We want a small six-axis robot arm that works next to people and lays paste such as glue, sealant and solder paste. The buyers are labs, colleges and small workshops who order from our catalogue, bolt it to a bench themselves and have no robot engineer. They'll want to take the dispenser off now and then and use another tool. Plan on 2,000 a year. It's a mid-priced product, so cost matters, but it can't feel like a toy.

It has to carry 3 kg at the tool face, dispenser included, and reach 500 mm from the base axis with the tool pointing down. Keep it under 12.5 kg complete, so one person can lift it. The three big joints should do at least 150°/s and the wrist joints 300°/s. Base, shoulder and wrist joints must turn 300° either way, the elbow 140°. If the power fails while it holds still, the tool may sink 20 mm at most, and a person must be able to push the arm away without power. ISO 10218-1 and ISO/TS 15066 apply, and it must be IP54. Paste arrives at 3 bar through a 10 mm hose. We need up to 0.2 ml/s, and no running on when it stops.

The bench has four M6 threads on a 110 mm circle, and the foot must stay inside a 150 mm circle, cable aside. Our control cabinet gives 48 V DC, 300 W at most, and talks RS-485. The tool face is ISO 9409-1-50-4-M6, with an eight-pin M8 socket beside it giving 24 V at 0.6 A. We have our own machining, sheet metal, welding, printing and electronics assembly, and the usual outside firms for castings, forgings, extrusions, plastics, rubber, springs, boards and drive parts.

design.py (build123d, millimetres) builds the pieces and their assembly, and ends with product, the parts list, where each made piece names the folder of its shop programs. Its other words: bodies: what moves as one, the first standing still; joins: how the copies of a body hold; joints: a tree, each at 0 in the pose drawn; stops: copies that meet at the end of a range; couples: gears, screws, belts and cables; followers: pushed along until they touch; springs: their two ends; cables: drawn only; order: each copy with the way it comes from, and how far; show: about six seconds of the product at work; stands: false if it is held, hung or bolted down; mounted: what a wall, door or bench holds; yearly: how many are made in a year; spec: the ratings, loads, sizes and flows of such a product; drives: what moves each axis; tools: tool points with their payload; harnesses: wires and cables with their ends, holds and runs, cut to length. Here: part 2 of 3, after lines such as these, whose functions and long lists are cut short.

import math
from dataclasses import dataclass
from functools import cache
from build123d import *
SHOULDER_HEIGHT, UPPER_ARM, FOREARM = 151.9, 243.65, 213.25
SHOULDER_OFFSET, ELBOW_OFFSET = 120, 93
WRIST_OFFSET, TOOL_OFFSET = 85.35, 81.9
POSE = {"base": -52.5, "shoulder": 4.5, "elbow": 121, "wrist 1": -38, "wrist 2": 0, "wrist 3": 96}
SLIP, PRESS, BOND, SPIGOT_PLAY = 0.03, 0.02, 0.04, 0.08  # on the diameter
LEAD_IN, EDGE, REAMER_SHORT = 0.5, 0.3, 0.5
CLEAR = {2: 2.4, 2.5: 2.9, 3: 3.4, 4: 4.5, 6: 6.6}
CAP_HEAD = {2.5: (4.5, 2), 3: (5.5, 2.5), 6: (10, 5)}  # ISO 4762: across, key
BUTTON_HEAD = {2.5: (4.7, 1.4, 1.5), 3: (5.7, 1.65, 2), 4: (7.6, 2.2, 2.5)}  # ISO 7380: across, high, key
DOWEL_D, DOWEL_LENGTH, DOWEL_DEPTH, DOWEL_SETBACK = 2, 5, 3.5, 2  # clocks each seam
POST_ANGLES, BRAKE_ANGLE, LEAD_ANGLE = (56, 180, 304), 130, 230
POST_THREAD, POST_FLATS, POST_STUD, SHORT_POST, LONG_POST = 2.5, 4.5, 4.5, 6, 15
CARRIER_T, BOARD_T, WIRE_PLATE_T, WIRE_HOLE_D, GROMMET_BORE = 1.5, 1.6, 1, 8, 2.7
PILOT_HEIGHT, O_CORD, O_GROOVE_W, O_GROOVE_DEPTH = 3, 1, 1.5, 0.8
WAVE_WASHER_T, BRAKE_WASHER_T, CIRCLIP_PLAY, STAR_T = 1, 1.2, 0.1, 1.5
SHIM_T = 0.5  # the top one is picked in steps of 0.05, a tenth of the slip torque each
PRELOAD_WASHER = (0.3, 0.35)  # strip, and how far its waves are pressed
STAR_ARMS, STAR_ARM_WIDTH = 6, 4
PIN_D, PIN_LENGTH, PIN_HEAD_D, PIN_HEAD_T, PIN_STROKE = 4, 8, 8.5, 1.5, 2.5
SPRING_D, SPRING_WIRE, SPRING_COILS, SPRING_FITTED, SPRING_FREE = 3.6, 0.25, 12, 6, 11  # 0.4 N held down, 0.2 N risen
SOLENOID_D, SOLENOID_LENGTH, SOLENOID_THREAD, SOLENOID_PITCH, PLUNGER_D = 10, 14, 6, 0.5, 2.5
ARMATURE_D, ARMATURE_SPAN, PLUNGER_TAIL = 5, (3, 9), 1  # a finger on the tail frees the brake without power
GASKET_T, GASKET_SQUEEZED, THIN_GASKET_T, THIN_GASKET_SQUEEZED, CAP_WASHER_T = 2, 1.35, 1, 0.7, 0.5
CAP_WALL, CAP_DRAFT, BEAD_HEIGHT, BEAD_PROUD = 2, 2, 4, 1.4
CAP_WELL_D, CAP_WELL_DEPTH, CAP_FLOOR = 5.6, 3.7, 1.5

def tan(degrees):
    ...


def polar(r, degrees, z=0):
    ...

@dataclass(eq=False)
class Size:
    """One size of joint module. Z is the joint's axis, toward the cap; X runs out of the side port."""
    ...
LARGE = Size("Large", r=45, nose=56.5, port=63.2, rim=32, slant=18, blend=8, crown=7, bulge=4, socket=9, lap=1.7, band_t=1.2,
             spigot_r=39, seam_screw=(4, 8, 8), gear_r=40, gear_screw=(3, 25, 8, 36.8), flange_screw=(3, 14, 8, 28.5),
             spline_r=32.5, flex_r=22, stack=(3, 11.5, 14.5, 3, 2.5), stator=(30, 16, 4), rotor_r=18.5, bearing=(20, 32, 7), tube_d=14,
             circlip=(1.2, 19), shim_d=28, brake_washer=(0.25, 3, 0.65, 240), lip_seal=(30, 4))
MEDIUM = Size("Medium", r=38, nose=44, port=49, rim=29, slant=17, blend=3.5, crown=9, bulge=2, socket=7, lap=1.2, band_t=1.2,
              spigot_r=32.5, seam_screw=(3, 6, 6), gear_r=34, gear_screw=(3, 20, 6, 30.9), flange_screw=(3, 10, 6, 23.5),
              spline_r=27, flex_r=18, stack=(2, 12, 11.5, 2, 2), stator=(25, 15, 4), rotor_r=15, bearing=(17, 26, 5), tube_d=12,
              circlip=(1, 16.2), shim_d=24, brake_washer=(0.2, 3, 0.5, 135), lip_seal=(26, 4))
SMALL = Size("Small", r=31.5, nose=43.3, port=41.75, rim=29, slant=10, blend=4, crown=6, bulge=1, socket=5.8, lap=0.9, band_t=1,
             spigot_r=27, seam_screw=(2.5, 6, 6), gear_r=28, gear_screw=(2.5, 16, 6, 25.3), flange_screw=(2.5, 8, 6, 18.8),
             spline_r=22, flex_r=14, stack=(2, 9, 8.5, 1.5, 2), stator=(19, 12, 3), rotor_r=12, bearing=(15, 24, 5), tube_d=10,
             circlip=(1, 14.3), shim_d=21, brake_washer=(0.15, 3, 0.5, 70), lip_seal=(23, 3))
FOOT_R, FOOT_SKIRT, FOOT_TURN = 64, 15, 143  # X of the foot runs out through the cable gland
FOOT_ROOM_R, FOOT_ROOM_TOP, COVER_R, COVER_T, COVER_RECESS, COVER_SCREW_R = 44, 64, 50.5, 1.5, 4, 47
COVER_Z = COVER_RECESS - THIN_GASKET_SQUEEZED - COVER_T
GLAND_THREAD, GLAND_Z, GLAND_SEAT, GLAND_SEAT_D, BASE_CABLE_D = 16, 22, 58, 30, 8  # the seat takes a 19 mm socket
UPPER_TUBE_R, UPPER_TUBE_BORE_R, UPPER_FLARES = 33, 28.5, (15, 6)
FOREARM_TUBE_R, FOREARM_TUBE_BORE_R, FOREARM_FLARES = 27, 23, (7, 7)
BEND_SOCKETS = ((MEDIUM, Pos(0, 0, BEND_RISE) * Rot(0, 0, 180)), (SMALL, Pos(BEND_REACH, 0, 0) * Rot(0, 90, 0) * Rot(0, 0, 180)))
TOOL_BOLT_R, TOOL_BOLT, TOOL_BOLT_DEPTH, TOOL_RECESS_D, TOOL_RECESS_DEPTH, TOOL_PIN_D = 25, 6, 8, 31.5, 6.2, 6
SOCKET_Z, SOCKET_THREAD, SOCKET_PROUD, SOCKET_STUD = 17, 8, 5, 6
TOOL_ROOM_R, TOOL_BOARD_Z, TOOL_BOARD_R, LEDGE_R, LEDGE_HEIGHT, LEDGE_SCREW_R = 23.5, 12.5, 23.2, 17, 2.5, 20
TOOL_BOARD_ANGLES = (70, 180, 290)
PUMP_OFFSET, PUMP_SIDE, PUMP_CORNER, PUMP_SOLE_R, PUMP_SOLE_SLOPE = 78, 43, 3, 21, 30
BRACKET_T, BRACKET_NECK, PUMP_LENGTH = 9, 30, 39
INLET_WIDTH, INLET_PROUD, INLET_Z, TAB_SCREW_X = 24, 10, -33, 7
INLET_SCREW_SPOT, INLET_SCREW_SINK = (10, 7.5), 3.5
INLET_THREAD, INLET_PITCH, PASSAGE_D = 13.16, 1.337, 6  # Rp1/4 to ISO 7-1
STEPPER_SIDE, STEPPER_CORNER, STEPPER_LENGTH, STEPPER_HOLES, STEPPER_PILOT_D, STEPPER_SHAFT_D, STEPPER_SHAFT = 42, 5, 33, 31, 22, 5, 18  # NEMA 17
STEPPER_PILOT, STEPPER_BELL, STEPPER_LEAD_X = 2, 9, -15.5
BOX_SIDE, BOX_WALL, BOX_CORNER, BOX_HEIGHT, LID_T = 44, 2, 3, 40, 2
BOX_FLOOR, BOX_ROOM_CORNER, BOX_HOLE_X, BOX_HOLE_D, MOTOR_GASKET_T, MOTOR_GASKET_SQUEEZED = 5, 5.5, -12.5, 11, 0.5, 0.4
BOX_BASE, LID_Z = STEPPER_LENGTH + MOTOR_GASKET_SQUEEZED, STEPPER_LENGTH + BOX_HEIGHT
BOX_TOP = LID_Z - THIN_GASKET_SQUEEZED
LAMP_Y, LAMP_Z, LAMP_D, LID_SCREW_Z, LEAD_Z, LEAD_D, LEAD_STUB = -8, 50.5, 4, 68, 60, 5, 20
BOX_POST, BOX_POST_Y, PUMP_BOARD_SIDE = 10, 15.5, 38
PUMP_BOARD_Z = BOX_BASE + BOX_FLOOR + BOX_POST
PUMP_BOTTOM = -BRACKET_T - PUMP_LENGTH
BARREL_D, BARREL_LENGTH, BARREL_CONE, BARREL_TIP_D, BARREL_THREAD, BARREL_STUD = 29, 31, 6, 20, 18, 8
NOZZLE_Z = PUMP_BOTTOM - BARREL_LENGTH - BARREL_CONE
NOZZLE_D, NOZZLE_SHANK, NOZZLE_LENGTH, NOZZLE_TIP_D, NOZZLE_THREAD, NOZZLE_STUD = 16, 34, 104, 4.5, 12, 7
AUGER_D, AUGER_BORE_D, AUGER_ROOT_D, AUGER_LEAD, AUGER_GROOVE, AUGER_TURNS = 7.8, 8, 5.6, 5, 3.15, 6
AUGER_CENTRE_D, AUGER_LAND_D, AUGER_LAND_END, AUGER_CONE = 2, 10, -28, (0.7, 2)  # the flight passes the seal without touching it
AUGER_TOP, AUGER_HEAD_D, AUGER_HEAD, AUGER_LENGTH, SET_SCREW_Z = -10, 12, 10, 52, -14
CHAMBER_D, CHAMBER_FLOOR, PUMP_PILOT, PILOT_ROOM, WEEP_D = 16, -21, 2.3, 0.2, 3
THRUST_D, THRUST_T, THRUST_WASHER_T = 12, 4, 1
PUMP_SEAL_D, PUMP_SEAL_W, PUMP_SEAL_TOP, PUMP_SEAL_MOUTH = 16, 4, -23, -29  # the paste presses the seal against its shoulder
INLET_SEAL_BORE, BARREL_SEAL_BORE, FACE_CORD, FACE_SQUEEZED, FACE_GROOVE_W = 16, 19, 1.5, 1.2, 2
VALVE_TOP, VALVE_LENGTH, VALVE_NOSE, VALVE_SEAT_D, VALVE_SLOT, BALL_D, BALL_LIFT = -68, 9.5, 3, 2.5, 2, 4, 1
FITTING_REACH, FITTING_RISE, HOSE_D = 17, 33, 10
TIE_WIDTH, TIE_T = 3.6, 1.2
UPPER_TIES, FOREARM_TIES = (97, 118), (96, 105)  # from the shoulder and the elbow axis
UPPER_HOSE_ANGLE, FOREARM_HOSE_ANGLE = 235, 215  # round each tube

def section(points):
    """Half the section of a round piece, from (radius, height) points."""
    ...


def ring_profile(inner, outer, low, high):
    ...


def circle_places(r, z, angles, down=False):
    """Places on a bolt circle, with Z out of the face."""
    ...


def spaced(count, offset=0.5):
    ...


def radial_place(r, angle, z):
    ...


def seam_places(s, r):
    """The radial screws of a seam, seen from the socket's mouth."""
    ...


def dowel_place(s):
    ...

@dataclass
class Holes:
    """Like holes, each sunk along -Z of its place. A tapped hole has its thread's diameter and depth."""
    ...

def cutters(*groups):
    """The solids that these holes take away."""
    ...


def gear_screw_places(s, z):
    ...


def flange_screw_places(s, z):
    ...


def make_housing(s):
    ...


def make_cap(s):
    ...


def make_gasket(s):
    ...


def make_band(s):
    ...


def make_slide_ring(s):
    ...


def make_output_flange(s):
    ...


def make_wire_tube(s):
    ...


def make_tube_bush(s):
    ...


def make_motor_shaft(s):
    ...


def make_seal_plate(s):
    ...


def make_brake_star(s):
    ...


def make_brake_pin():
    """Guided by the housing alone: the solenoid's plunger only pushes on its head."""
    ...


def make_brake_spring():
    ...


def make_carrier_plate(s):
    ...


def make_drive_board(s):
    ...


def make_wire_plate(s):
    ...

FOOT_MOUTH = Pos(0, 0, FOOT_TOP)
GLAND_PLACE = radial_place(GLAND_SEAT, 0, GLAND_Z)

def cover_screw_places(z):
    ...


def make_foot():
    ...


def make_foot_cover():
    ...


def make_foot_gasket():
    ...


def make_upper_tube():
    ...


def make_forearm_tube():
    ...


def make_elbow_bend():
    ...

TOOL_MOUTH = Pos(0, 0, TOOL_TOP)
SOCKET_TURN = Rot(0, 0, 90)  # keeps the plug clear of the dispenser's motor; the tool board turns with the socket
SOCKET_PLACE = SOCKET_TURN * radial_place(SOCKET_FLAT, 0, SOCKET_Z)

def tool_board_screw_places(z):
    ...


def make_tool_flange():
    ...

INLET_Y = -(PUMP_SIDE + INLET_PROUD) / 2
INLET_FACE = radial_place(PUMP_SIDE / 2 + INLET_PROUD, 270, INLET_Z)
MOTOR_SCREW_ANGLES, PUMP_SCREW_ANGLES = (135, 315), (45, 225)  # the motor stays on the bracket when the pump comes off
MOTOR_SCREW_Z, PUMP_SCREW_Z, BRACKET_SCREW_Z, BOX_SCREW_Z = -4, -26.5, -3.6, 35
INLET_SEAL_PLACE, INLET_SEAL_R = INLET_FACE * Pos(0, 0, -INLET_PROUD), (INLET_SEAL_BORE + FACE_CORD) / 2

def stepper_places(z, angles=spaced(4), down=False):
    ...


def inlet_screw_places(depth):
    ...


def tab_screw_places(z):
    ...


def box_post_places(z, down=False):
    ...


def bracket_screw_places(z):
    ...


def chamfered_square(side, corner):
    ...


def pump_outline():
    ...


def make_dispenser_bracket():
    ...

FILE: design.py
def pump_body_holes():
    top, bottom = [Pos(0, 0, PUMP_PILOT - BRACKET_T)], [Pos(0, 0, PUMP_BOTTOM) * Rot(180, 0, 0)]
    screws = stepper_places(PUMP_BOTTOM, PUMP_SCREW_ANGLES, down=True)
    return {"chamber": Holes(top, CHAMBER_D, PUMP_PILOT - BRACKET_T - CHAMBER_FLOOR, "flat"),
            "seal": Holes(bottom, PUMP_SEAL_D, PUMP_SEAL_TOP - PUMP_BOTTOM, "flat"),
            "gallery": Holes(bottom, BARREL_THREAD - 1, PUMP_SEAL_MOUTH - PUMP_BOTTOM, "flat"),  # the seal passes the inlet freely
            "weep": Holes([radial_place(PUMP_SIDE / 2, 180, CHAMBER_FLOOR + WEEP_D / 2 + 0.3)], WEEP_D, (PUMP_SIDE - CHAMBER_D + 1) / 2, through=True),
            "bore": Holes(top, AUGER_LAND_D + 0.4, PUMP_PILOT - BRACKET_T - PUMP_SEAL_TOP, through=True),
            "barrel seal": Holes(bottom, BARREL_SEAL_BORE + 2 * FACE_CORD, FACE_SQUEEZED, "flat"),
            "inlet screws": Holes(inlet_screw_places(INLET_PROUD), 3, 6.5, "tapped"),
            "barrel": Holes(bottom, BARREL_THREAD, BARREL_STUD + 0.5, "tapped", pitch=1),
            "screw heads": Holes(screws, CAP_HEAD[3][0] + 0.5, PUMP_SCREW_Z - PUMP_BOTTOM, "flat"),
            "screws": Holes(screws, CLEAR[3], PUMP_LENGTH, through=True),
            "passage": Holes([INLET_FACE * Pos(0, 0, -INLET_PROUD)], PASSAGE_D, PUMP_SIDE / 2 - 1)}


@cache
def make_pump_body():
    gallery_r = pump_body_holes()["gallery"].d / 2
    with BuildPart() as body:
        extrude(Pos(0, 0, PUMP_BOTTOM) * pump_outline(), amount=PUMP_LENGTH)
        with BuildSketch(Plane.XY.offset(-BRACKET_T)):
            Circle(STEPPER_PILOT_D / 2 - SLIP)
        extrude(amount=PUMP_PILOT)
        revolve(section([(PUMP_SOLE_R, PUMP_BOTTOM), (PUMP_SIDE, PUMP_BOTTOM),
                         (PUMP_SIDE, PUMP_BOTTOM + (PUMP_SIDE - PUMP_SOLE_R) * tan(PUMP_SOLE_SLOPE))]), mode=Mode.SUBTRACT)
        revolve(section([(0, PUMP_SEAL_MOUTH), (gallery_r, PUMP_SEAL_MOUTH), (0, PUMP_SEAL_MOUTH + gallery_r / tan(30))]), mode=Mode.SUBTRACT)
        add(cutters(*pump_body_holes().values()), mode=Mode.SUBTRACT)
    return body.part


def inlet_block_holes():
    return {"screw heads": Holes(inlet_screw_places(0), CAP_HEAD[3][0] + 0.5, INLET_SCREW_SINK, "flat"),
            "screws": Holes(inlet_screw_places(0), CLEAR[3], INLET_PROUD, through=True),
            "tab screws": Holes(tab_screw_places(-BRACKET_T), 3, 7.5, "tapped"),
            "fitting": Holes([INLET_FACE], INLET_THREAD, INLET_PROUD, "tapped", through=True, pitch=INLET_PITCH)}


@cache
def make_inlet_block():
    with BuildPart() as block:
        with BuildSketch(Plane.XY.offset(PUMP_BOTTOM)):
            with Locations((0, INLET_Y)):
                Rectangle(INLET_WIDTH, INLET_PROUD)
        extrude(amount=PUMP_LENGTH)
        add(INLET_SEAL_PLACE * make_ring(INLET_SEAL_R - FACE_GROOVE_W / 2, INLET_SEAL_R + FACE_GROOVE_W / 2, 0, FACE_SQUEEZED), mode=Mode.SUBTRACT)
        add(cutters(*inlet_block_holes().values()), mode=Mode.SUBTRACT)
    return block.part


def barrel_profile():
    stud, top, bore = BARREL_THREAD / 2, PUMP_BOTTOM + BARREL_STUD - 1, AUGER_BORE_D / 2
    return [(bore, NOZZLE_Z), (BARREL_TIP_D / 2, NOZZLE_Z), (BARREL_D / 2, NOZZLE_Z + BARREL_CONE), (BARREL_D / 2, PUMP_BOTTOM),
            (stud - 0.8, PUMP_BOTTOM), (stud - 0.8, PUMP_BOTTOM + 2), (stud, PUMP_BOTTOM + 2), (stud, top, "c", 0.7), (bore, top)]


def barrel_holes():
    """One thread takes the check valve, whose nose seals on the flat floor, and then the nozzle."""
    mouth = [Pos(0, 0, NOZZLE_Z) * Rot(180, 0, 0)]
    return [Holes(mouth, NOZZLE_THREAD - 1, VALVE_TOP - NOZZLE_Z, "flat"),
            Holes(mouth, NOZZLE_THREAD, VALVE_TOP - NOZZLE_Z - VALVE_NOSE / 2, "tapped", through=True, pitch=1)]


@cache
def make_pump_barrel():
    with BuildPart() as barrel:
        revolve(section(barrel_profile()))
        add(cutters(*barrel_holes()), mode=Mode.SUBTRACT)
    return barrel.part


AUGER_TIP = AUGER_TOP - AUGER_LENGTH


def feed_screw_profile():
    r, land, head, neck = AUGER_D / 2, AUGER_LAND_D / 2, AUGER_HEAD_D / 2, AUGER_TOP - AUGER_HEAD
    cone = [(r, AUGER_LAND_END - AUGER_CONE[1]), (land - AUGER_CONE[0], AUGER_LAND_END - AUGER_CONE[1]), (land, AUGER_LAND_END)]
    centre = [(0, AUGER_TIP + AUGER_CENTRE_D / 2 / tan(30)), (AUGER_CENTRE_D / 2, AUGER_TIP)]
    return [*centre, (r, AUGER_TIP, "c", LEAD_IN), *cone, (land, neck), (head, neck), (head, AUGER_TOP), (0, AUGER_TOP)]


def feed_screw_holes():
    return [Holes([Pos(0, 0, AUGER_TOP)], STEPPER_SHAFT_D, STEPPER_SHAFT + AUGER_TOP + 0.5, "reamed"),
            Holes([radial_place(AUGER_HEAD_D / 2, 0, SET_SCREW_Z)], 3, AUGER_HEAD_D / 2 - 1.5, "tapped", through=True)]


@cache
def make_feed_screw():
    with BuildPart() as groove:
        with BuildLine():
            Helix(AUGER_LEAD, AUGER_LEAD, AUGER_D / 2)
        sweep(section(ring_profile(AUGER_ROOT_D / 2, AUGER_D / 2 + 0.5, -AUGER_GROOVE, 0)), is_frenet=True)
    with BuildPart() as screw:
        revolve(section(feed_screw_profile()))
        for turn in range(AUGER_TURNS):
            add(Pos(0, 0, AUGER_TIP + turn * AUGER_LEAD) * groove.part, mode=Mode.SUBTRACT)
        with Locations((0, 0, AUGER_TIP + AUGER_TURNS * AUGER_LEAD)):
            add(make_ring(AUGER_ROOT_D / 2 - 0.1, AUGER_D, -AUGER_GROOVE - 0.5, 2), mode=Mode.SUBTRACT)  # run-out, fed by the inlet
        add(cutters(*feed_screw_holes()), mode=Mode.SUBTRACT)
    return screw.part


def box_outline():
    return chamfered_square(BOX_SIDE, BOX_CORNER)


def box_room(inset=0):
    side = BOX_SIDE - 2 * (BOX_WALL + inset)
    with BuildSketch() as sketch:
        RectangleRounded(side, side, BOX_ROOM_CORNER - inset)
    return sketch.sketch


LAMP_PLACE = Pos(0, LAMP_Y) * radial_place(BOX_SIDE / 2, 0, LAMP_Z)
LEAD_PLACE = radial_place(BOX_SIDE / 2, 90, LEAD_Z)
LID_SCREW_PLACES = [radial_place(BOX_SIDE / 2, a, LID_SCREW_Z) for a in (0, 180)]
LID_SCREW_SINK = 1


def box_floor_holes(z, depth):
    """For the motor's four tie screws and its leads"""
    return [Holes(stepper_places(z, down=True), CLEAR[3], depth, through=True),
            Holes([Pos(BOX_HOLE_X, 0, z) * Rot(180, 0, 0)], BOX_HOLE_D, depth, through=True)]


def control_box_holes():
    floor = BOX_BASE + BOX_FLOOR
    return [Holes(stepper_places(floor), CAP_HEAD[3][0] + 0.5, floor - BOX_SCREW_Z, "flat"), Holes(LID_SCREW_PLACES, 5.2, LID_SCREW_SINK, "flat"),
            Holes(box_post_places(BOX_BASE, down=True), POST_THREAD, BOX_FLOOR, "tapped", through=True),
            Holes(LID_SCREW_PLACES, CLEAR[2.5], BOX_WALL, through=True),
            Holes([LAMP_PLACE], LAMP_D, BOX_WALL, through=True), Holes([LEAD_PLACE], WIRE_HOLE_D, BOX_WALL, through=True)]


@cache
def make_control_box():
    with BuildPart() as box:
        extrude(Pos(0, 0, BOX_BASE) * box_outline(), amount=BOX_TOP - BOX_BASE)
        extrude(Pos(0, 0, BOX_BASE + BOX_FLOOR) * box_room(), amount=BOX_HEIGHT, mode=Mode.SUBTRACT)
        add(cutters(*control_box_holes(), *box_floor_holes(BOX_BASE, BOX_FLOOR)), mode=Mode.SUBTRACT)
    return box.part


@cache
def make_motor_gasket():
    with BuildPart() as gasket:
        extrude(chamfered_square(STEPPER_SIDE, STEPPER_CORNER), amount=MOTOR_GASKET_T)
        add(cutters(*box_floor_holes(0, MOTOR_GASKET_T)), mode=Mode.SUBTRACT)
    return gasket.part


@cache
def make_lid_gasket():
    with BuildPart() as gasket:
        extrude(box_outline(), amount=THIN_GASKET_T)
        extrude(box_room(), amount=THIN_GASKET_T, mode=Mode.SUBTRACT)
    return gasket.part


LUG_T, LUG_WIDTH, LUG_LENGTH = 5, 7, 9
LID_RIM_T, LID_RIM_HEIGHT, LID_RIM_PLAY = 1.2, 2.5, 0.15  # locates lid and gasket


@cache
def lid_moulding():
    with BuildPart() as lid:
        extrude(Pos(0, 0, LID_Z) * box_outline(), amount=LID_T, taper=CAP_DRAFT)
        with BuildSketch(Plane.XY.offset(LID_Z)):
            with PolarLocations(BOX_SIDE / 2 - BOX_WALL - LUG_T / 2, 2):
                RectangleRounded(LUG_T, LUG_WIDTH, 0.5)
        extrude(amount=-LUG_LENGTH, taper=0.6)
        with BuildSketch(Plane.XY.offset(LID_Z)):
            add(box_room(LID_RIM_PLAY))
            add(box_room(LID_RIM_PLAY + LID_RIM_T), mode=Mode.SUBTRACT)
        extrude(amount=-LID_RIM_HEIGHT)
    return lid.part


def box_lid_holes():
    return [Holes([p * Pos(0, 0, -BOX_WALL) for p in LID_SCREW_PLACES], 2.5, LUG_T, "tapped", through=True)]


@cache
def make_box_lid():
    with BuildPart() as lid:
        add(lid_moulding())
        add(cutters(*box_lid_holes()), mode=Mode.SUBTRACT)
    return lid.part


# ---- Bought units of a joint ----
@cache
def make_ring(inner, outer, low, high):
    with BuildPart() as ring:
        revolve(section(ring_profile(inner, outer, low, high)))
    return ring.part


@cache
def make_stator(s):
    bore, outer, low = s.rotor_r + 0.4, s.stator_r - BOND / 2, s.z_core - s.stator[2]
    with BuildPart() as stator:
        revolve(section([(bore + 0.6, low, "r", 1.2), (outer - 1.3, low, "r", 1.2), (outer - 1.3, s.z_core), (outer, s.z_core), (outer, s.z_core_top),
                         (outer - 1.3, s.z_core_top), (outer - 1.3, s.z_winding), (bore + 0.6, s.z_winding, "r", 1.2), (bore + 0.6, s.z_core_top),
                         (bore, s.z_core_top), (bore, s.z_core), (bore + 0.6, s.z_core)]))
    return stator.part


def make_rotor(s):
    return make_ring(s.rotor_seat_r, s.rotor_r, s.z_core, s.z_core_top)


def race_profile(s, side):
    r, middle, roller = s.spline_r - 1.5 + side * 0.05, (s.z_roller + s.z_brim) / 2, s.stack[2] / 5
    return [(r, s.z_brim - 0.5 * (side < 0)), (r, middle + roller), (r + roller, middle), (r, middle - roller), (r, s.z_roller + 0.5 * (side > 0))]


@cache
def make_roller_outer_ring(s):
    with BuildPart() as ring:
        revolve(section([*race_profile(s, 1), (s.spline_r + 0.5, s.z_roller + 0.5), (s.spline_r + 0.5, s.z_roller),
                         (s.gear_r - SLIP / 2, s.z_roller), (s.gear_r - SLIP / 2, s.z_brim)]))
        add(cutters(Holes(gear_screw_places(s, s.z_roller), CLEAR[s.gear_screw[0]], s.stack[2], through=True)), mode=Mode.SUBTRACT)
    return ring.part


@cache
def make_roller_inner_ring(s):
    with BuildPart() as ring:
        revolve(section([*race_profile(s, -1), (s.flex_r + 1, s.z_roller), (s.flex_r + 1, s.z_brim - 0.5)]))
    return ring.part


@cache
def make_flexspline(s):
    wall, low, outer = 0.4, s.z_pilot + 0.5, s.gear_r - SLIP / 2
    with BuildPart() as hat:
        revolve(section([(s.flex_r - wall, low), (s.flex_r, low), (s.flex_r, s.z_brim + 0.5), (s.spline_r, s.z_brim + 0.5), (s.spline_r, s.z_brim),
                         (outer, s.z_brim), (outer, s.z_seal, "c", EDGE), (s.spline_r, s.z_seal), (s.spline_r, s.z_brim + 0.5 + wall),
                         (s.flex_r - wall, s.z_brim + 0.5 + wall)]))
        add(cutters(Holes(gear_screw_places(s, s.z_brim), CLEAR[s.gear_screw[0]], s.stack[3], through=True)), mode=Mode.SUBTRACT)
    return hat.part


def spline_holes(s):
    return Holes(flange_screw_places(s, s.z_spline), s.flange_screw[0], s.stack[1] - 3, "tapped")


@cache
def make_circular_spline(s):
    with BuildPart() as spline:
        revolve(section([(s.flex_r + 0.5, s.z_spline, "c", LEAD_IN), (s.spline_r, s.z_spline), (s.spline_r, s.z_roller), (s.flex_r + 0.1, s.z_roller),
                         (s.flex_r + 0.1, s.z_pilot + 0.5), (s.flex_r + 0.5, s.z_pilot + 0.5)]))
        add(cutters(spline_holes(s)), mode=Mode.SUBTRACT)
    return spline.part


@cache
def make_wave_generator(s):
    outer, low = s.flex_r - 0.5, s.z_pilot + 0.5
    with BuildPart() as cam:
        revolve(section([(s.cam_r, low), (outer, low), (outer, s.z_roller), (s.cam_r, s.z_roller, "c", EDGE)]))
    return cam.part


def bearing_split_r(s):
    return s.shaft_r + 0.32 * (s.seat_r - s.shaft_r)


def make_bearing_inner(s):
    return make_ring(s.shaft_r, bearing_split_r(s), 0, s.bearing_w)


@cache
def make_bearing_outer(s):
    inner = bearing_split_r(s) + 0.2
    with BuildPart() as ring:
        revolve(section([(inner, 0), (s.seat_r, 0, "c", EDGE), (s.seat_r, s.bearing_w, "c", EDGE), (inner, s.bearing_w)]))
    return ring.part


@cache
def wave_washer(inner, outer, fitted_height, strip, preload, low):
    """Four waves, at their free height."""
    step, rise = (inner + outer) / 4, fitted_height + preload - strip
    wave = [((k + side) * step, low + rise * (k % 2)) for k in range(-3, 4) for side in (-0.1, 0.1)]
    with BuildPart() as washer:
        extrude(section([*wave, *[(x, z + strip) for x, z in wave[::-1]]]), amount=outer + 1, both=True)
        add(make_ring(inner, outer, low - 1, low + 3), mode=Mode.INTERSECT)
    return washer.part


def make_preload_washer(s):
    return wave_washer(s.seat_r - 2.4, s.seat_r - 0.4, WAVE_WASHER_T, *PRELOAD_WASHER, 0)


def make_brake_washer(s):
    strip, turns, pressed, _ = s.brake_washer
    return wave_washer(s.shaft_r + 0.2, s.shim_d / 2, BRAKE_WASHER_T, turns * strip, pressed, -pressed / 2)


def make_shim(s):
    return make_ring(s.shaft_r + 0.05, s.shim_d / 2, 0, SHIM_T)


@cache
def make_circlip(s):
    with BuildPart() as clip:
        add(make_ring(s.clip_root_r, s.shaft_r + 2, 0, s.clip_t))
        with Locations((s.shaft_r, 0)):
            Box(8, 2, 4, mode=Mode.SUBTRACT)
    return clip.part


@cache
def make_lip_seal(shaft_r, seat_r, width):
    lip, case = shaft_r - 0.15, seat_r + 0.1
    with BuildPart() as seal:
        revolve(section([(lip, 0), (shaft_r + 0.7, 0), (shaft_r + 1.2, width - 1), (seat_r - 1, width - 1), (seat_r - 1, 0), (case, 0),
                         (case, width), (shaft_r + 0.6, width), (lip, 0.6)]))
    return seal.part


@cache
def make_o_ring(bore, cord):
    with BuildPart() as ring:
        Torus((bore + cord) / 2, cord / 2)
    return ring.part


def flange_o_ring_bore(s):
    return math.floor(2 * (s.flex_r + 0.5 - O_GROOVE_DEPTH))


@cache
def make_motor_encoder_ring(s):
    bore, rim = s.shaft_r, s.output_ring_r + 0.7
    with BuildPart() as ring:
        revolve(section([(bore, s.z_motor_ring), (s.motor_ring_r, s.z_motor_ring), (s.motor_ring_r, s.z_ring_top), (rim, s.z_ring_top),
                         (rim, s.z_shaft_end), (bore, s.z_shaft_end)]))
    return ring.part


def make_output_encoder_ring(s):
    return make_ring(s.tube_seat_r, s.output_ring_r, s.z_ring_top - 2, s.z_ring_top)


SOLENOID_NOSE = CARRIER_T + SHORT_POST - PIN_HEAD_T - PIN_STROKE  # its end is the risen pin's stop
PLUNGER_END = -SOLENOID_NOSE - PIN_STROKE


@cache
def make_solenoid():
    bore, room, (low, high) = PLUNGER_D / 2 + 0.05, ARMATURE_D / 2 + 0.1, ARMATURE_SPAN
    with BuildPart() as solenoid:
        revolve(section([(bore, -SOLENOID_NOSE), (SOLENOID_THREAD / 2, -SOLENOID_NOSE), (SOLENOID_THREAD / 2, 0), (SOLENOID_D / 2, 0),
                         (SOLENOID_D / 2, SOLENOID_LENGTH, "c", LEAD_IN), (bore, SOLENOID_LENGTH)]))
        revolve(section(ring_profile(0, room, low, high + PIN_STROKE)), mode=Mode.SUBTRACT)
    return solenoid.part


@cache
def make_plunger():
    r, tail = PLUNGER_D / 2, SOLENOID_LENGTH + PLUNGER_TAIL
    with BuildPart() as plunger:
        revolve(section([(0, PLUNGER_END), (r, PLUNGER_END, "c", EDGE), (r, tail, "c", EDGE), (0, tail)]))
        revolve(section(ring_profile(0, ARMATURE_D / 2, *ARMATURE_SPAN)))
    return plunger.part


@cache
def make_standoff(length):
    with BuildPart() as post:
        with BuildSketch():
            RegularPolygon(POST_FLATS / 2, 6, major_radius=False, rotation=30)
        extrude(amount=length)
        with BuildSketch():
            Circle(POST_THREAD / 2)
        extrude(amount=-POST_STUD)
        add(cutters(Holes([Pos(0, 0, length)], POST_THREAD, min(length - 1.5, 6), "flat")), mode=Mode.SUBTRACT)
    return post.part


@cache
def make_grommet(bore, panel):
    r, lip = WIRE_HOLE_D / 2, 1.2
    with BuildPart() as grommet:
        revolve(section([(bore / 2, -lip, "r", 0.6), (r + 0.8, -lip), (r + 0.8, 0), (r, 0), (r, panel), (r + 0.8, panel), (r + 0.8, panel + lip),
                         (bore / 2, panel + lip, "r", 0.6)]))
    return grommet.part


SLIP_RING_SEAT = SMALL.z_wire_plate + WIRE_PLATE_T
SLIP_RING_TOP, SLIP_RING_BOTTOM = SLIP_RING_SEAT + 4, SMALL.z_tube_top - 6


@cache
def make_slip_ring():
    r, low, seat = (WIRE_HOLE_D - 0.1) / 2, SMALL.z_tube_top + 2, SLIP_RING_SEAT
    with BuildPart() as capsule:
        revolve(section([(2.05, low), (r, low), (r, seat), (r + 3, seat), (r + 3, seat + 1), (r, seat + 1), (r, SLIP_RING_TOP),
                         (0, SLIP_RING_TOP), (0, SLIP_RING_TOP - 2), (2.05, SLIP_RING_TOP - 2)]))
    return capsule.part


@cache
def make_slip_ring_rotor():
    r = SMALL.tube_bore_r - 0.05
    with BuildPart() as rotor:
        revolve(section([(0, SLIP_RING_BOTTOM), (r, SLIP_RING_BOTTOM, "c", LEAD_IN), (r, SMALL.z_tube_top), (2, SMALL.z_tube_top),
                         (2, SLIP_RING_TOP - 2.2), (0, SLIP_RING_TOP - 2.2)]))
    return rotor.part


# ---- Other bought parts ----
def key_socket(top, flats):
    with BuildSketch(Plane.XY.offset(top)) as sketch:
        RegularPolygon(flats / 2, 6, major_radius=False)
    return sketch.sketch


@cache
def make_cap_screw(d, length):
    head, key = CAP_HEAD[d]
    with BuildPart() as screw:
        revolve(section([(0, -length), (d / 2, -length, "c", 0.12 * d), (d / 2, 0), (head / 2, 0), (head / 2, d, "c", 0.08 * d), (0, d)]))
        extrude(key_socket(d, key), amount=-0.55 * d, mode=Mode.SUBTRACT)
    return screw.part


@cache
def make_button_screw(d, length):
    head, high, key = BUTTON_HEAD[d]
    with BuildPart() as screw:
        revolve(section([(0, -length), (d / 2, -length, "c", 0.12 * d), (d / 2, 0), (head / 2, 0), (head / 2, 0.3 * high), (0.22 * head, high), (0, high)]))
        extrude(key_socket(high, key), amount=-0.6 * high, mode=Mode.SUBTRACT)
    return screw.part


@cache
def make_set_screw(d, length):
    with BuildPart() as screw:
        revolve(section([(0, -length), (d / 2, -length, "c", LEAD_IN), (d / 2, 0), (0, 0)]))
        extrude(key_socket(0, d / 2), amount=-length / 2, mode=Mode.SUBTRACT)
    return screw.part


@cache
def make_dowel(d, length):
    with BuildPart() as dowel:
        revolve(section([(0, 0), (d / 2, 0, "c", d / 10), (d / 2, length, "c", d / 10), (0, length)]))
    return dowel.part


@cache
def make_cable_gland():
    with BuildPart() as gland:
        revolve(section([(0, -8), (GLAND_THREAD / 2, -8), (GLAND_THREAD / 2, 0), (7.6, 0), (7.6, 5.5), (10.6, 5.5), (10.6, 19), (7.6, 25), (0, 25)]))
        extrude(key_socket(0, 19), amount=3.5)
        Hole(BASE_CABLE_D / 2)
    return gland.part


@cache
def make_tool_socket():
    r = SOCKET_THREAD / 2
    with BuildPart() as socket:
        revolve(section([(0, -SOCKET_STUD), (r, -SOCKET_STUD), (r, 0), (r + 1, 0), (r + 1, 1), (r, 1), (r, SOCKET_PROUD, "c", EDGE),
                         (r - 1, SOCKET_PROUD), (r - 1, -1), (0, -1)]))
        with BuildSketch(Plane.XY.offset(-1)):
            with Locations(Pos(), *circle_places(1.7, 0, spaced(7))):
                Circle(0.3)
        extrude(amount=SOCKET_PROUD)
    return socket.part


def stepper_holes():
    """The front bell's four threads take the mounting screws from below and the tie screws from above."""
    return [Holes(stepper_places(0, down=True), 3, STEPPER_BELL, "tapped", through=True),
            Holes(stepper_places(STEPPER_LENGTH), CLEAR[3], STEPPER_LENGTH - STEPPER_BELL, through=True)]


@cache
def make_stepper():
    with BuildPart() as motor:
        extrude(chamfered_square(STEPPER_SIDE, STEPPER_CORNER), amount=STEPPER_LENGTH)
        with BuildSketch():
            Circle(STEPPER_PILOT_D / 2 - SLIP)
        extrude(amount=-STEPPER_PILOT)
        add(cutters(Holes([Pos(0, 0, STEPPER_LENGTH - 3)], STEPPER_SHAFT_D + 0.05, STEPPER_LENGTH, "flat"), *stepper_holes()), mode=Mode.SUBTRACT)
    return motor.part


@cache
def make_stepper_shaft():
    with BuildPart() as shaft:
        revolve(section(ring_profile(0, (STEPPER_SHAFT_D - SLIP) / 2, -STEPPER_SHAFT, STEPPER_LENGTH - 3.1)))
        with Locations((STEPPER_SHAFT_D / 2, 0, -STEPPER_SHAFT)):
            Box(1, STEPPER_SHAFT_D, 24, mode=Mode.SUBTRACT)
    return shaft.part


def make_thrust_washer():
    return make_ring(STEPPER_SHAFT_D / 2 + 0.1, THRUST_D / 2, THRUST_T - THRUST_WASHER_T, THRUST_T)


def make_thrust_race():
    return make_ring(STEPPER_SHAFT_D / 2, THRUST_D / 2 - 0.1, 0, THRUST_T - THRUST_WASHER_T)


@cache
def make_pump_seal():  # a short, thick lip on a solid back
    shaft, case = AUGER_LAND_D / 2, PUMP_SEAL_D / 2 + 0.1
    with BuildPart() as seal:
        revolve(section([(shaft - 0.15, 0.8), (shaft + 0.9, 0.8), (shaft + 1.3, 2), (case - 1, 2), (case - 1, 0), (case, 0),
                         (case, PUMP_SEAL_W, "c", EDGE), (shaft + 0.2, PUMP_SEAL_W), (shaft - 0.15, 1.3)]))
    return seal.part


VALVE_SEAT = VALVE_TOP - 1.5
BALL_Z = VALVE_SEAT - math.sqrt(BALL_D**2 - VALVE_SEAT_D**2) / 2


@cache
def make_check_valve():
    r, seat, room, low = NOZZLE_THREAD / 2, VALVE_SEAT_D / 2, BALL_D / 2 + 1.5, VALVE_TOP - VALVE_LENGTH
    floor = BALL_Z - BALL_LIFT - math.sqrt(BALL_D**2 - VALVE_SLOT**2) / 2
    with BuildPart() as valve:
        revolve(section([(0, low), (r, low), (r, VALVE_TOP - VALVE_NOSE), (r - 0.7, VALVE_TOP - VALVE_NOSE), (r - 0.7, VALVE_TOP),
                         (seat, VALVE_TOP), (seat, VALVE_SEAT), (room, VALVE_SEAT), (room, floor), (0, floor)]))
        with BuildSketch(Plane.XY.offset(low)):
            Rectangle(2 * room + 2, VALVE_SLOT)
        extrude(amount=floor - low, mode=Mode.SUBTRACT)
    return valve.part


@cache
def make_valve_ball():
    with BuildPart() as ball:
        Sphere(BALL_D / 2)
    return ball.part


@cache
def make_nozzle():
    r, tip, stud = NOZZLE_D / 2, NOZZLE_TIP_D / 2, NOZZLE_THREAD / 2
    with BuildPart() as nozzle:
        revolve(section([(tip - 0.8, -NOZZLE_LENGTH), (tip, -NOZZLE_LENGTH), (r - 0.5, -NOZZLE_SHANK), (r, 0), (stud, 0), (stud, NOZZLE_STUD),
                         (stud - 1.5, NOZZLE_STUD), (stud - 1.5, -NOZZLE_SHANK)]))
    return nozzle.part


FITTING_STUD, FITTING_COLLAR = 7.5, 3


@cache
def make_hose_elbow():
    """Z runs out of the inlet; the hose enters along X."""
    leg = Plane((0, 0, FITTING_REACH), x_dir=(0, 1, 0), z_dir=(-1, 0, 0))
    with BuildPart() as elbow:
        revolve(section([(0, -FITTING_STUD), (INLET_THREAD / 2, -FITTING_STUD), (INLET_THREAD / 2, FITTING_COLLAR), (8.5, FITTING_COLLAR),
                         (8.5, FITTING_COLLAR + 2), (7.5, FITTING_COLLAR + 2), (7.5, FITTING_REACH + 8, "r", 5), (0, FITTING_REACH + 8)]))
        with BuildSketch(leg):
            Circle(7.3)
        extrude(amount=FITTING_RISE - 18)
        with BuildSketch(leg.offset(FITTING_RISE - 18)) as nut:
            RegularPolygon(10.5, 6, major_radius=False)
            fillet(nut.vertices(), 2)
        extrude(amount=18)
        chamfer(elbow.faces().sort_by(Axis.X)[0].edges(), 1.2)
        add(cutters(Holes([Pos(0, 0, FITTING_REACH + 3.5)], PASSAGE_D + 1, FITTING_REACH + INLET_PROUD + 4, "flat"),
                    Holes([leg.offset(FITTING_RISE).location], PASSAGE_D, FITTING_RISE, "flat"),
                    Holes([leg.offset(FITTING_RISE).location], HOSE_D, 14, "flat")), mode=Mode.SUBTRACT)
    return elbow.part


@cache
def make_light_pipe():
    r, low = LAMP_D / 2 + 2 * PRESS, -BOX_WALL - 0.5
    with BuildPart() as pipe:
        revolve(section([(0, low), (r, low), (r, 1.2, "r", 1.2), (0, 1.2)]))
    return pipe.part


@cache
def make_hose_tie(tube_r):
    """Round the tube and the hose, which lies along its +X side."""
    with BuildPart() as tie:
        with BuildSketch():
            for more, mode in ((TIE_T, Mode.ADD), (0, Mode.SUBTRACT)):
                large, small, apart = tube_r + more, HOSE_D / 2 + more, tube_r + HOSE_D / 2
                angle = math.degrees(math.acos((large - small) / apart))
                Circle(large, mode=mode)
                with Locations((apart, 0)):
                    Circle(small, mode=mode)
                Polygon(polar(large, -angle), polar(small, -angle) + (apart, 0), polar(small, angle) + (apart, 0), polar(large, angle), align=None, mode=mode)
        extrude(amount=TIE_WIDTH / 2, both=True)
    return tie.part


# ---- Boards of the tool end and the dispenser ----
@cache
def make_tool_board():
    with BuildPart() as board:
        with BuildSketch():
            Circle(TOOL_BOARD_R)
            with Locations((TOOL_BOARD_R, 0)):
                RectangleRounded(10, 10, 2, mode=Mode.SUBTRACT)
            with Locations(*circle_places(LEDGE_SCREW_R, 0, TOOL_BOARD_ANGLES)):
                Circle(POST_THREAD / 2 + 0.1, mode=Mode.SUBTRACT)
        extrude(amount=BOARD_T)
    return board.part


@cache
def make_pump_board():
    with BuildPart() as board:
        with BuildSketch():
            RectangleRounded(PUMP_BOARD_SIDE, PUMP_BOARD_SIDE, BOX_ROOM_CORNER - 1)
            with Locations((-PUMP_BOARD_SIDE / 2, 0)):
                RectangleRounded(10, 8, 2, mode=Mode.SUBTRACT)
            with Locations(*box_post_places(0)):
                Circle(POST_THREAD / 2 + 0.1, mode=Mode.SUBTRACT)
        extrude(amount=BOARD_T)
    return board.part


BRANCH = Pos(0, 0, -WRIST_OFFSET) * Rot(0, -90, 0) * Rot(180, 0, 0)  # from a wrist joint to the next
FOOT = Rot(0, 0, FOOT_TURN)
BASE = Pos(0, 0, SHOULDER_HEIGHT) * Rot(0, 0, POSE["base"])
SHOULDER = BASE * Pos(SHOULDER_OFFSET, 0, 0) * Rot(0, 90, 0) * Rot(0, 0, 180 + POSE["shoulder"])
ELBOW = SHOULDER * Pos(UPPER_ARM, 0, 0) * Rot(0, 0, 180)
BEND = ELBOW * Pos(0, 0, -ELBOW_OFFSET) * Rot(0, 0, 180 + POSE["elbow"])
WRIST_1 = BEND * Pos(FOREARM, 0, 0) * Rot(0, 180, 0)
WRIST_2 = WRIST_1 * Rot(0, 0, -POSE["wrist 1"]) * BRANCH
WRIST_3 = WRIST_2 * Rot(0, 0, 90 - POSE["wrist 2"]) * BRANCH
TOOL = WRIST_3 * Pos(0, 0, -TOOL_OFFSET) * Rot(0, 0, -POSE["wrist 3"])
PUMP = TOOL * Pos(PUMP_OFFSET, 0, 0)
UPPER_TUBE, FOREARM_TUBE = SHOULDER * LARGE.port_place, BEND * BEND_SOCKETS[1][1]


@dataclass(eq=False)
class Module:
    """A joint: its housing belongs to one link, and its output enters the mouth of a socket on another."""

    name: str
    size: Size
    frame: Location
    mouth: Location
    case: str
    output: str


JOINTS = [Module("base", LARGE, BASE, FOOT * FOOT_MOUTH, "shoulder link", "foot"),
          Module("shoulder", LARGE, SHOULDER, BASE * LARGE.port_place, "upper arm", "shoulder link"),
          Module("elbow", MEDIUM, ELBOW, BEND * BEND_SOCKETS[0][1], "upper arm", "forearm"),
          Module("wrist 1", SMALL, WRIST_1, WRIST_2 * SMALL.port_place, "forearm", "first wrist link"),
          Module("wrist 2", SMALL, WRIST_2, WRIST_3 * SMALL.port_place, "first wrist link", "second wrist link"),
          Module("wrist 3", SMALL, WRIST_3, TOOL * TOOL_MOUTH, "second wrist link", "tool end")]
TUBE_SEAMS = [Module("upper tube, low", LARGE, SHOULDER, UPPER_TUBE, "upper arm", "upper arm"),
              Module("upper tube, high", MEDIUM, ELBOW, ELBOW * MEDIUM.port_place, "upper arm", "upper arm"),
              Module("forearm tube, near", SMALL, BEND, FOREARM_TUBE, "forearm", "forearm"),
              Module("forearm tube, far", SMALL, WRIST_1, WRIST_1 * SMALL.port_place, "forearm", "forearm")]
SEAMS = JOINTS + TUBE_SEAMS


@cache
def layout(j):
    """Each kind of piece in a joint or seam: the body that carries it, and its places. Kinds with a capital are common to all sizes."""
    s = j.size
    up = lambda *heights: [Pos(0, 0, z) for z in heights]
    posts = lambda *heights: [Rot(0, 0, a) * Pos(s.post_r, 0, z) for z in heights for a in POST_ANGLES]
    brake = lambda z: circle_places(s.pin_r, z, [BRAKE_ANGLE])
    groups = [(j.output, j.mouth, {"band": up(0), "seam screw": seam_places(s, s.head_seat_r), "Seam dowel": [dowel_place(s) * Pos(0, 0, -DOWEL_DEPTH)]})]
    if j in JOINTS:
        groups += [
            (j.case, j.frame, {
                **dict.fromkeys(("housing", "cap", "stator", "seal plate", "flexspline", "roller outer ring", "tube bush"), up(0)),
                "gasket": [s.rim_place], "slide ring": up(-s.nose), "lip seal": up(s.z_shoulder - s.lip_w),
                "gear screw": gear_screw_places(s, s.z_roller), "rear outer ring": up(s.z_rear), "carrier plate": up(s.z_carrier),
                "drive board": up(s.z_board), "wire plate": up(s.z_wire_plate), "Trunk grommet": up(s.z_wire_plate) * (j is not JOINTS[-1]),
                "Short standoff": posts(s.z_deck, s.z_carrier + CARRIER_T, s.z_board + BOARD_T), "Long standoff": posts(s.z_wire_plate + WIRE_PLATE_T),
                "Cap washer": posts(s.z_cap_seat + CAP_FLOOR), "Cap screw": posts(s.z_cap_seat + CAP_FLOOR + CAP_WASHER_T),
                "Brake solenoid": brake(s.z_carrier + CARRIER_T),
                "Brake spring": brake(s.z_deck - PIN_LENGTH - SPRING_FITTED)}),
            (j.output, j.mouth * Pos(0, 0, -s.z_mouth), {
                **dict.fromkeys(("output flange", "wire tube", "circular spline", "roller inner ring", "output encoder ring"), up(0)),
                "flange screw": flange_screw_places(s, s.z_flange_screw), "flange seal": up(s.z_spline + PILOT_HEIGHT / 2),
                "front outer ring": up(s.z_front), "preload washer": up(s.z_front - WAVE_WASHER_T)}),
            (f"{j.name} rotor", j.frame, {
                **dict.fromkeys(("motor shaft", "rotor", "wave generator", "motor encoder ring"), up(0)),
                "rear inner ring": up(s.z_rear), "front inner ring": up(s.z_front), "circlip": up(s.z_lower_clip, s.z_upper_clip),
                "brake washer": up(s.z_brake_washer), "brake shim": up(s.z_star - SHIM_T, s.z_star + STAR_T, s.z_upper_clip - SHIM_T)}),
            (f"{j.name} star", j.frame, {"brake star": [Pos(0, 0, s.z_star) * Rot(0, 0, BRAKE_ANGLE + 180 / STAR_ARMS)]}),
            (f"{j.name} brake", j.frame, {"Brake pin": brake(s.z_deck)}),
            (f"{j.name} plunger", j.frame, {"Brake plunger": brake(s.z_carrier + CARRIER_T)})]
    return {kind: (body, [frame * p for p in spots]) for body, frame, kinds in groups for kind, spots in kinds.items()}


def fitted(piece, kind, size=None):
    """Copies of a piece, at its places in all joints of one size."""
    return [place * piece for j in SEAMS if size in (None, j.size) and kind in layout(j) for place in layout(j)[kind][1]]


def tie_places(link, stations, angle):
    return [link * Pos(x, 0, 0) * Rot(angle, 0, 0) * Rot(0, 90, 0) * Rot(0, 0, 90) for x in stations]

UPPER_TIE_PLACES = tie_places(SHOULDER, UPPER_TIES, UPPER_HOSE_ANGLE)
FOREARM_TIE_PLACES = tie_places(BEND, FOREARM_TIES, FOREARM_HOSE_ANGLE)

if __name__ == "__main__":
    assembly = Compound(children=[
        FOOT * make_foot(),  # Foot-1
        FOOT * Pos(0, 0, COVER_Z + COVER_T) * make_foot_gasket(),  # Foot gasket-1
        FOOT * Pos(0, 0, COVER_Z) * make_foot_cover(),  # Foot cover-1
        *[FOOT * p * make_button_screw(2.5, 8) for p in cover_screw_places(COVER_Z)],  # Cover screw
        FOOT * GLAND_PLACE * make_cable_gland(),  # Cable gland-1
        UPPER_TUBE * make_upper_tube(),  # Upper tube-1
        BEND * make_elbow_bend(),  # Elbow bend-1
        FOREARM_TUBE * make_forearm_tube(),  # Forearm tube-1
        *fitted(make_housing(LARGE), "housing", LARGE),  # Large housing
        *fitted(make_cap(LARGE), "cap", LARGE),  # Large cap
        *fitted(make_gasket(LARGE), "gasket", LARGE),  # Large gasket
        *fitted(make_band(LARGE), "band", LARGE),  # Large band
        *fitted(make_slide_ring(LARGE), "slide ring", LARGE),  # Large slide ring
        *fitted(make_output_flange(LARGE), "output flange", LARGE),  # Large output flange
        *fitted(make_wire_tube(LARGE), "wire tube", LARGE),  # Large wire tube
        *fitted(make_tube_bush(LARGE), "tube bush", LARGE),  # Large tube bush
        *fitted(make_motor_shaft(LARGE), "motor shaft", LARGE),  # Large motor shaft
        *fitted(make_seal_plate(LARGE), "seal plate", LARGE),  # Large seal plate
        *fitted(make_brake_star(LARGE), "brake star", LARGE),  # Large brake star
        *fitted(make_carrier_plate(LARGE), "carrier plate", LARGE),  # Large carrier plate
        *fitted(make_wire_plate(LARGE), "wire plate", LARGE),  # Large wire plate
        *fitted(make_drive_board(LARGE), "drive board", LARGE),  # Large drive board
        *fitted(make_stator(LARGE), "stator", LARGE),  # Large stator
        *fitted(make_rotor(LARGE), "rotor", LARGE),  # Large rotor
        *fitted(make_roller_outer_ring(LARGE), "roller outer ring", LARGE),  # Large roller outer ring
        *fitted(make_roller_inner_ring(LARGE), "roller inner ring", LARGE),  # Large roller inner ring
        *fitted(make_flexspline(LARGE), "flexspline", LARGE),  # Large flexspline
        *fitted(make_circular_spline(LARGE), "circular spline", LARGE),  # Large circular spline
        *fitted(make_wave_generator(LARGE), "wave generator", LARGE),  # Large wave generator
        *fitted(make_bearing_inner(LARGE), "rear inner ring", LARGE),  # Large rear inner ring
        *fitted(make_bearing_outer(LARGE), "rear outer ring", LARGE),  # Large rear outer ring
        *fitted(make_bearing_inner(LARGE), "front inner ring", LARGE),  # Large front inner ring
        *fitted(make_bearing_outer(LARGE), "front outer ring", LARGE),  # Large front outer ring
        *fitted(make_cap_screw(*LARGE.gear_screw[:2]), "gear screw", LARGE),  # Large gear screw
        *fitted(make_cap_screw(*LARGE.flange_screw[:2]), "flange screw", LARGE),  # Large flange screw
        *fitted(make_button_screw(*LARGE.seam_screw[:2]), "seam screw", LARGE),  # Large seam screw
        *fitted(make_o_ring(flange_o_ring_bore(LARGE), O_CORD), "flange seal", LARGE),  # Large flange seal
        *fitted(make_lip_seal(LARGE.land_r, LARGE.lip_seat_r, LARGE.lip_w), "lip seal", LARGE),  # Large lip seal
        *fitted(make_preload_washer(LARGE), "preload washer", LARGE),  # Large preload washer
        *fitted(make_brake_washer(LARGE), "brake washer", LARGE),  # Large brake washer
        *fitted(make_shim(LARGE), "brake shim", LARGE),  # Large brake shim
        *fitted(make_circlip(LARGE), "circlip", LARGE),  # Large circlip
        *fitted(make_motor_encoder_ring(LARGE), "motor encoder ring", LARGE),  # Large motor encoder ring
        *fitted(make_output_encoder_ring(LARGE), "output encoder ring", LARGE),  # Large output encoder ring
        *fitted(make_housing(MEDIUM), "housing", MEDIUM),  # Medium housing
        *fitted(make_cap(MEDIUM), "cap", MEDIUM),  # Medium cap
        *fitted(make_gasket(MEDIUM), "gasket", MEDIUM),  # Medium gasket
        *fitted(make_band(MEDIUM), "band", MEDIUM),  # Medium band
        *fitted(make_slide_ring(MEDIUM), "slide ring", MEDIUM),  # Medium slide ring
        *fitted(make_output_flange(MEDIUM), "output flange", MEDIUM),  # Medium output flange
        *fitted(make_wire_tube(MEDIUM), "wire tube", MEDIUM),  # Medium wire tube
        *fitted(make_tube_bush(MEDIUM), "tube bush", MEDIUM),  # Medium tube bush
        *fitted(make_motor_shaft(MEDIUM), "motor shaft", MEDIUM),  # Medium motor shaft
        *fitted(make_seal_plate(MEDIUM), "seal plate", MEDIUM),  # Medium seal plate
        *fitted(make_brake_star(MEDIUM), "brake star", MEDIUM),  # Medium brake star
        *fitted(make_carrier_plate(MEDIUM), "carrier plate", MEDIUM),  # Medium carrier plate
        *fitted(make_wire_plate(MEDIUM), "wire plate", MEDIUM),  # Medium wire plate
        *fitted(make_drive_board(MEDIUM), "drive board", MEDIUM),  # Medium drive board
        *fitted(make_stator(MEDIUM), "stator", MEDIUM),  # Medium stator
        *fitted(make_rotor(MEDIUM), "rotor", MEDIUM),  # Medium rotor
        *fitted(make_roller_outer_ring(MEDIUM), "roller outer ring", MEDIUM),  # Medium roller outer ring
        *fitted(make_roller_inner_ring(MEDIUM), "roller inner ring", MEDIUM),  # Medium roller inner ring
        *fitted(make_flexspline(MEDIUM), "flexspline", MEDIUM),  # Medium flexspline
        *fitted(make_circular_spline(MEDIUM), "circular spline", MEDIUM),  # Medium circular spline
        *fitted(make_wave_generator(MEDIUM), "wave generator", MEDIUM),  # Medium wave generator
        *fitted(make_bearing_inner(MEDIUM), "rear inner ring", MEDIUM),  # Medium rear inner ring
        *fitted(make_bearing_outer(MEDIUM), "rear outer ring", MEDIUM),  # Medium rear outer ring
        *fitted(make_bearing_inner(MEDIUM), "front inner ring", MEDIUM),  # Medium front inner ring
        *fitted(make_bearing_outer(MEDIUM), "front outer ring", MEDIUM),  # Medium front outer ring
        *fitted(make_cap_screw(*MEDIUM.gear_screw[:2]), "gear screw", MEDIUM),  # Medium gear screw
        *fitted(make_cap_screw(*MEDIUM.flange_screw[:2]), "flange screw", MEDIUM),  # Medium flange screw
        *fitted(make_button_screw(*MEDIUM.seam_screw[:2]), "seam screw", MEDIUM),  # Medium seam screw
        *fitted(make_o_ring(flange_o_ring_bore(MEDIUM), O_CORD), "flange seal", MEDIUM),  # Medium flange seal
        *fitted(make_lip_seal(MEDIUM.land_r, MEDIUM.lip_seat_r, MEDIUM.lip_w), "lip seal", MEDIUM),  # Medium lip seal
        *fitted(make_preload_washer(MEDIUM), "preload washer", MEDIUM),  # Medium preload washer
        *fitted(make_brake_washer(MEDIUM), "brake washer", MEDIUM),  # Medium brake washer
        *fitted(make_shim(MEDIUM), "brake shim", MEDIUM),  # Medium brake shim
        *fitted(make_circlip(MEDIUM), "circlip", MEDIUM),  # Medium circlip
        *fitted(make_motor_encoder_ring(MEDIUM), "motor encoder ring", MEDIUM),  # Medium motor encoder ring
        *fitted(make_output_encoder_ring(MEDIUM), "output encoder ring", MEDIUM),  # Medium output encoder ring
        *fitted(make_housing(SMALL), "housing", SMALL),  # Small housing
        *fitted(make_cap(SMALL), "cap", SMALL),  # Small cap
        *fitted(make_gasket(SMALL), "gasket", SMALL),  # Small gasket
        *fitted(make_band(SMALL), "band", SMALL),  # Small band
        *fitted(make_slide_ring(SMALL), "slide ring", SMALL),  # Small slide ring
        *fitted(make_output_flange(SMALL), "output flange", SMALL),  # Small output flange
        *fitted(make_wire_tube(SMALL), "wire tube", SMALL),  # Small wire tube
        *fitted(make_tube_bush(SMALL), "tube bush", SMALL),  # Small tube bush
        *fitted(make_motor_shaft(SMALL), "motor shaft", SMALL),  # Small motor shaft
        *fitted(make_seal_plate(SMALL), "seal plate", SMALL),  # Small seal plate
        *fitted(make_brake_star(SMALL), "brake star", SMALL),  # Small brake star
        *fitted(make_carrier_plate(SMALL), "carrier plate", SMALL),  # Small carrier plate
        *fitted(make_wire_plate(SMALL), "wire plate", SMALL),  # Small wire plate
        *fitted(make_drive_board(SMALL), "drive board", SMALL),  # Small drive board
        *fitted(make_stator(SMALL), "stator", SMALL),  # Small stator
        *fitted(make_rotor(SMALL), "rotor", SMALL),  # Small rotor
        *fitted(make_roller_outer_ring(SMALL), "roller outer ring", SMALL),  # Small roller outer ring
        *fitted(make_roller_inner_ring(SMALL), "roller inner ring", SMALL),  # Small roller inner ring
        *fitted(make_flexspline(SMALL), "flexspline", SMALL),  # Small flexspline
        *fitted(make_circular_spline(SMALL), "circular spline", SMALL),  # Small circular spline
        *fitted(make_wave_generator(SMALL), "wave generator", SMALL),  # Small wave generator
        *fitted(make_bearing_inner(SMALL), "rear inner ring", SMALL),  # Small rear inner ring
        *fitted(make_bearing_outer(SMALL), "rear outer ring", SMALL),  # Small rear outer ring
        *fitted(make_bearing_inner(SMALL), "front inner ring", SMALL),  # Small front inner ring
        *fitted(make_bearing_outer(SMALL), "front outer ring", SMALL),  # Small front outer ring
        *fitted(make_cap_screw(*SMALL.gear_screw[:2]), "gear screw", SMALL),  # Small gear screw
        *fitted(make_cap_screw(*SMALL.flange_screw[:2]), "flange screw", SMALL),  # Small flange screw
        *fitted(make_button_screw(*SMALL.seam_screw[:2]), "seam screw", SMALL),  # Small seam screw
        *fitted(make_o_ring(flange_o_ring_bore(SMALL), O_CORD), "flange seal", SMALL),  # Small flange seal
        *fitted(make_lip_seal(SMALL.land_r, SMALL.lip_seat_r, SMALL.lip_w), "lip seal", SMALL),  # Small lip seal
        *fitted(make_preload_washer(SMALL), "preload washer", SMALL),  # Small preload washer
        *fitted(make_brake_washer(SMALL), "brake washer", SMALL),  # Small brake washer
        *fitted(make_shim(SMALL), "brake shim", SMALL),  # Small brake shim
        *fitted(make_circlip(SMALL), "circlip", SMALL),  # Small circlip
        *fitted(make_motor_encoder_ring(SMALL), "motor encoder ring", SMALL),  # Small motor encoder ring
        *fitted(make_output_encoder_ring(SMALL), "output encoder ring", SMALL),  # Small output encoder ring
        *fitted(make_dowel(DOWEL_D, DOWEL_LENGTH), "Seam dowel"),  # Seam dowel
        *fitted(make_standoff(SHORT_POST), "Short standoff"),  # Short standoff
        *fitted(make_standoff(LONG_POST), "Long standoff"),  # Long standoff
        *fitted(make_ring(POST_THREAD / 2 + 0.05, 2.5, 0, CAP_WASHER_T), "Cap washer"),  # Cap washer
        *fitted(make_button_screw(POST_THREAD, 6), "Cap screw"),  # Cap screw
        *fitted(make_grommet(GROMMET_BORE, WIRE_PLATE_T), "Trunk grommet"),  # Trunk grommet
        *fitted(make_brake_pin(), "Brake pin"),  # Brake pin
        *fitted(make_brake_spring(), "Brake spring"),  # Brake spring
        *fitted(make_solenoid(), "Brake solenoid"),  # Brake solenoid
        *fitted(make_plunger(), "Brake plunger"),  # Brake plunger
        WRIST_3 * make_slip_ring(),  # Slip ring-1
        WRIST_3 * make_slip_ring_rotor(),  # Slip ring rotor-1
        TOOL * make_tool_flange(),  # Tool flange-1
        TOOL * SOCKET_TURN * Pos(0, 0, TOOL_BOARD_Z) * make_tool_board(),  # Tool board-1
        TOOL * SOCKET_PLACE * make_tool_socket(),  # Tool socket-1
        *[TOOL * p * make_button_screw(2.5, 6) for p in tool_board_screw_places(TOOL_BOARD_Z + BOARD_T)],  # Tool board screw
        PUMP * make_dispenser_bracket(),  # Dispenser bracket-1
        TOOL * Pos(TOOL_BOLT_R, 0, -6.5) * make_dowel(TOOL_PIN_D, 12),  # Tool dowel-1
        *[PUMP * p * make_cap_screw(TOOL_BOLT, 10) for p in bracket_screw_places(BRACKET_SCREW_Z)],  # Bracket screw
        PUMP * make_pump_body(),  # Pump body-1
        *[PUMP * p * make_cap_screw(3, 30) for p in stepper_places(PUMP_SCREW_Z, PUMP_SCREW_ANGLES, down=True)],  # Pump screw
        *[PUMP * p * make_cap_screw(3, 8) for p in stepper_places(MOTOR_SCREW_Z, MOTOR_SCREW_ANGLES, down=True)],  # Motor screw
        PUMP * Pos(0, 0, PUMP_SEAL_TOP - PUMP_SEAL_W) * make_pump_seal(),  # Pump seal-1
        PUMP * make_inlet_block(),  # Inlet block-1
        *[PUMP * p * make_cap_screw(3, 12) for p in inlet_screw_places(INLET_SCREW_SINK)],  # Inlet screw
        *[PUMP * p * make_cap_screw(3, 12) for p in tab_screw_places(-INLET_SCREW_SINK)],  # Tab screw
        PUMP * INLET_SEAL_PLACE * Pos(0, 0, FACE_SQUEEZED / 2) * make_o_ring(INLET_SEAL_BORE, FACE_CORD),  # Inlet seal-1
        PUMP * INLET_FACE * make_hose_elbow(),  # Hose elbow-1
        PUMP * make_pump_barrel(),  # Pump barrel-1
        PUMP * Pos(0, 0, PUMP_BOTTOM + FACE_SQUEEZED / 2) * make_o_ring(BARREL_SEAL_BORE, FACE_CORD),  # Barrel seal-1
        PUMP * Pos(0, 0, NOZZLE_Z) * make_nozzle(),  # Nozzle-1
        PUMP * make_check_valve(),  # Check valve-1
        PUMP * Pos(0, 0, BALL_Z) * make_valve_ball(),  # Valve ball-1
        PUMP * Pos(0, 0, AUGER_TOP) * make_thrust_washer(),  # Thrust washer-1
        PUMP * Pos(0, 0, AUGER_TOP) * make_thrust_race(),  # Thrust race-1
        PUMP * make_stepper(),  # Stepper-1
        PUMP * make_stepper_shaft(),  # Stepper shaft-1
        PUMP * make_feed_screw(),  # Feed screw-1
        PUMP * radial_place(AUGER_HEAD_D / 2, 0, SET_SCREW_Z) * make_set_screw(3, 4),  # Set screw-1
        PUMP * make_control_box(),  # Control box-1
        PUMP * Pos(0, 0, STEPPER_LENGTH) * make_motor_gasket(),  # Motor gasket-1
        *[PUMP * p * make_cap_screw(3, 30) for p in stepper_places(BOX_SCREW_Z)],  # Box screw
        *[PUMP * p * make_standoff(BOX_POST) for p in box_post_places(BOX_BASE + BOX_FLOOR)],  # Box standoff
        PUMP * Pos(0, 0, PUMP_BOARD_Z) * make_pump_board(),  # Pump board-1
        *[PUMP * p * make_button_screw(2.5, 5) for p in box_post_places(PUMP_BOARD_Z + BOARD_T)],  # Pump board screw
        PUMP * LAMP_PLACE * make_light_pipe(),  # Light pipe-1
        PUMP * LEAD_PLACE * Pos(0, 0, -BOX_WALL) * make_grommet(LEAD_D - 0.3, BOX_WALL),  # Lead grommet-1
        PUMP * Pos(0, 0, BOX_TOP) * make_lid_gasket(),  # Lid gasket-1
        PUMP * make_box_lid(),  # Box lid-1
        *[PUMP * p * Pos(0, 0, -LID_SCREW_SINK) * make_button_screw(2.5, 6) for p in LID_SCREW_PLACES],  # Lid screw
        *[p * make_hose_tie(UPPER_TUBE_R) for p in UPPER_TIE_PLACES],  # Upper hose tie
        *[p * make_hose_tie(FOREARM_TUBE_R) for p in FOREARM_TIE_PLACES],  # Forearm hose tie
    ])


# ---- The product ----
GREY, BLUE, BRIGHT = "#7c7d83 paint", "#93cdeb plastic", "aluminium"
WROUGHT, SHEET = "aluminium 6061-T6", "aluminium 5052-H32"


def at(frame, x=0, y=0, z=0):
    return [round(v, 3) for v in (frame * Pos(x, y, z)).position]


def way(frame, x=0, y=0, z=1):
    return [round(v, 7) for v in (frame * Pos(x, y, z)).position - frame.position]


def many(name, count):
    return [f"{name}-{k + 1}" for k in range(count)]
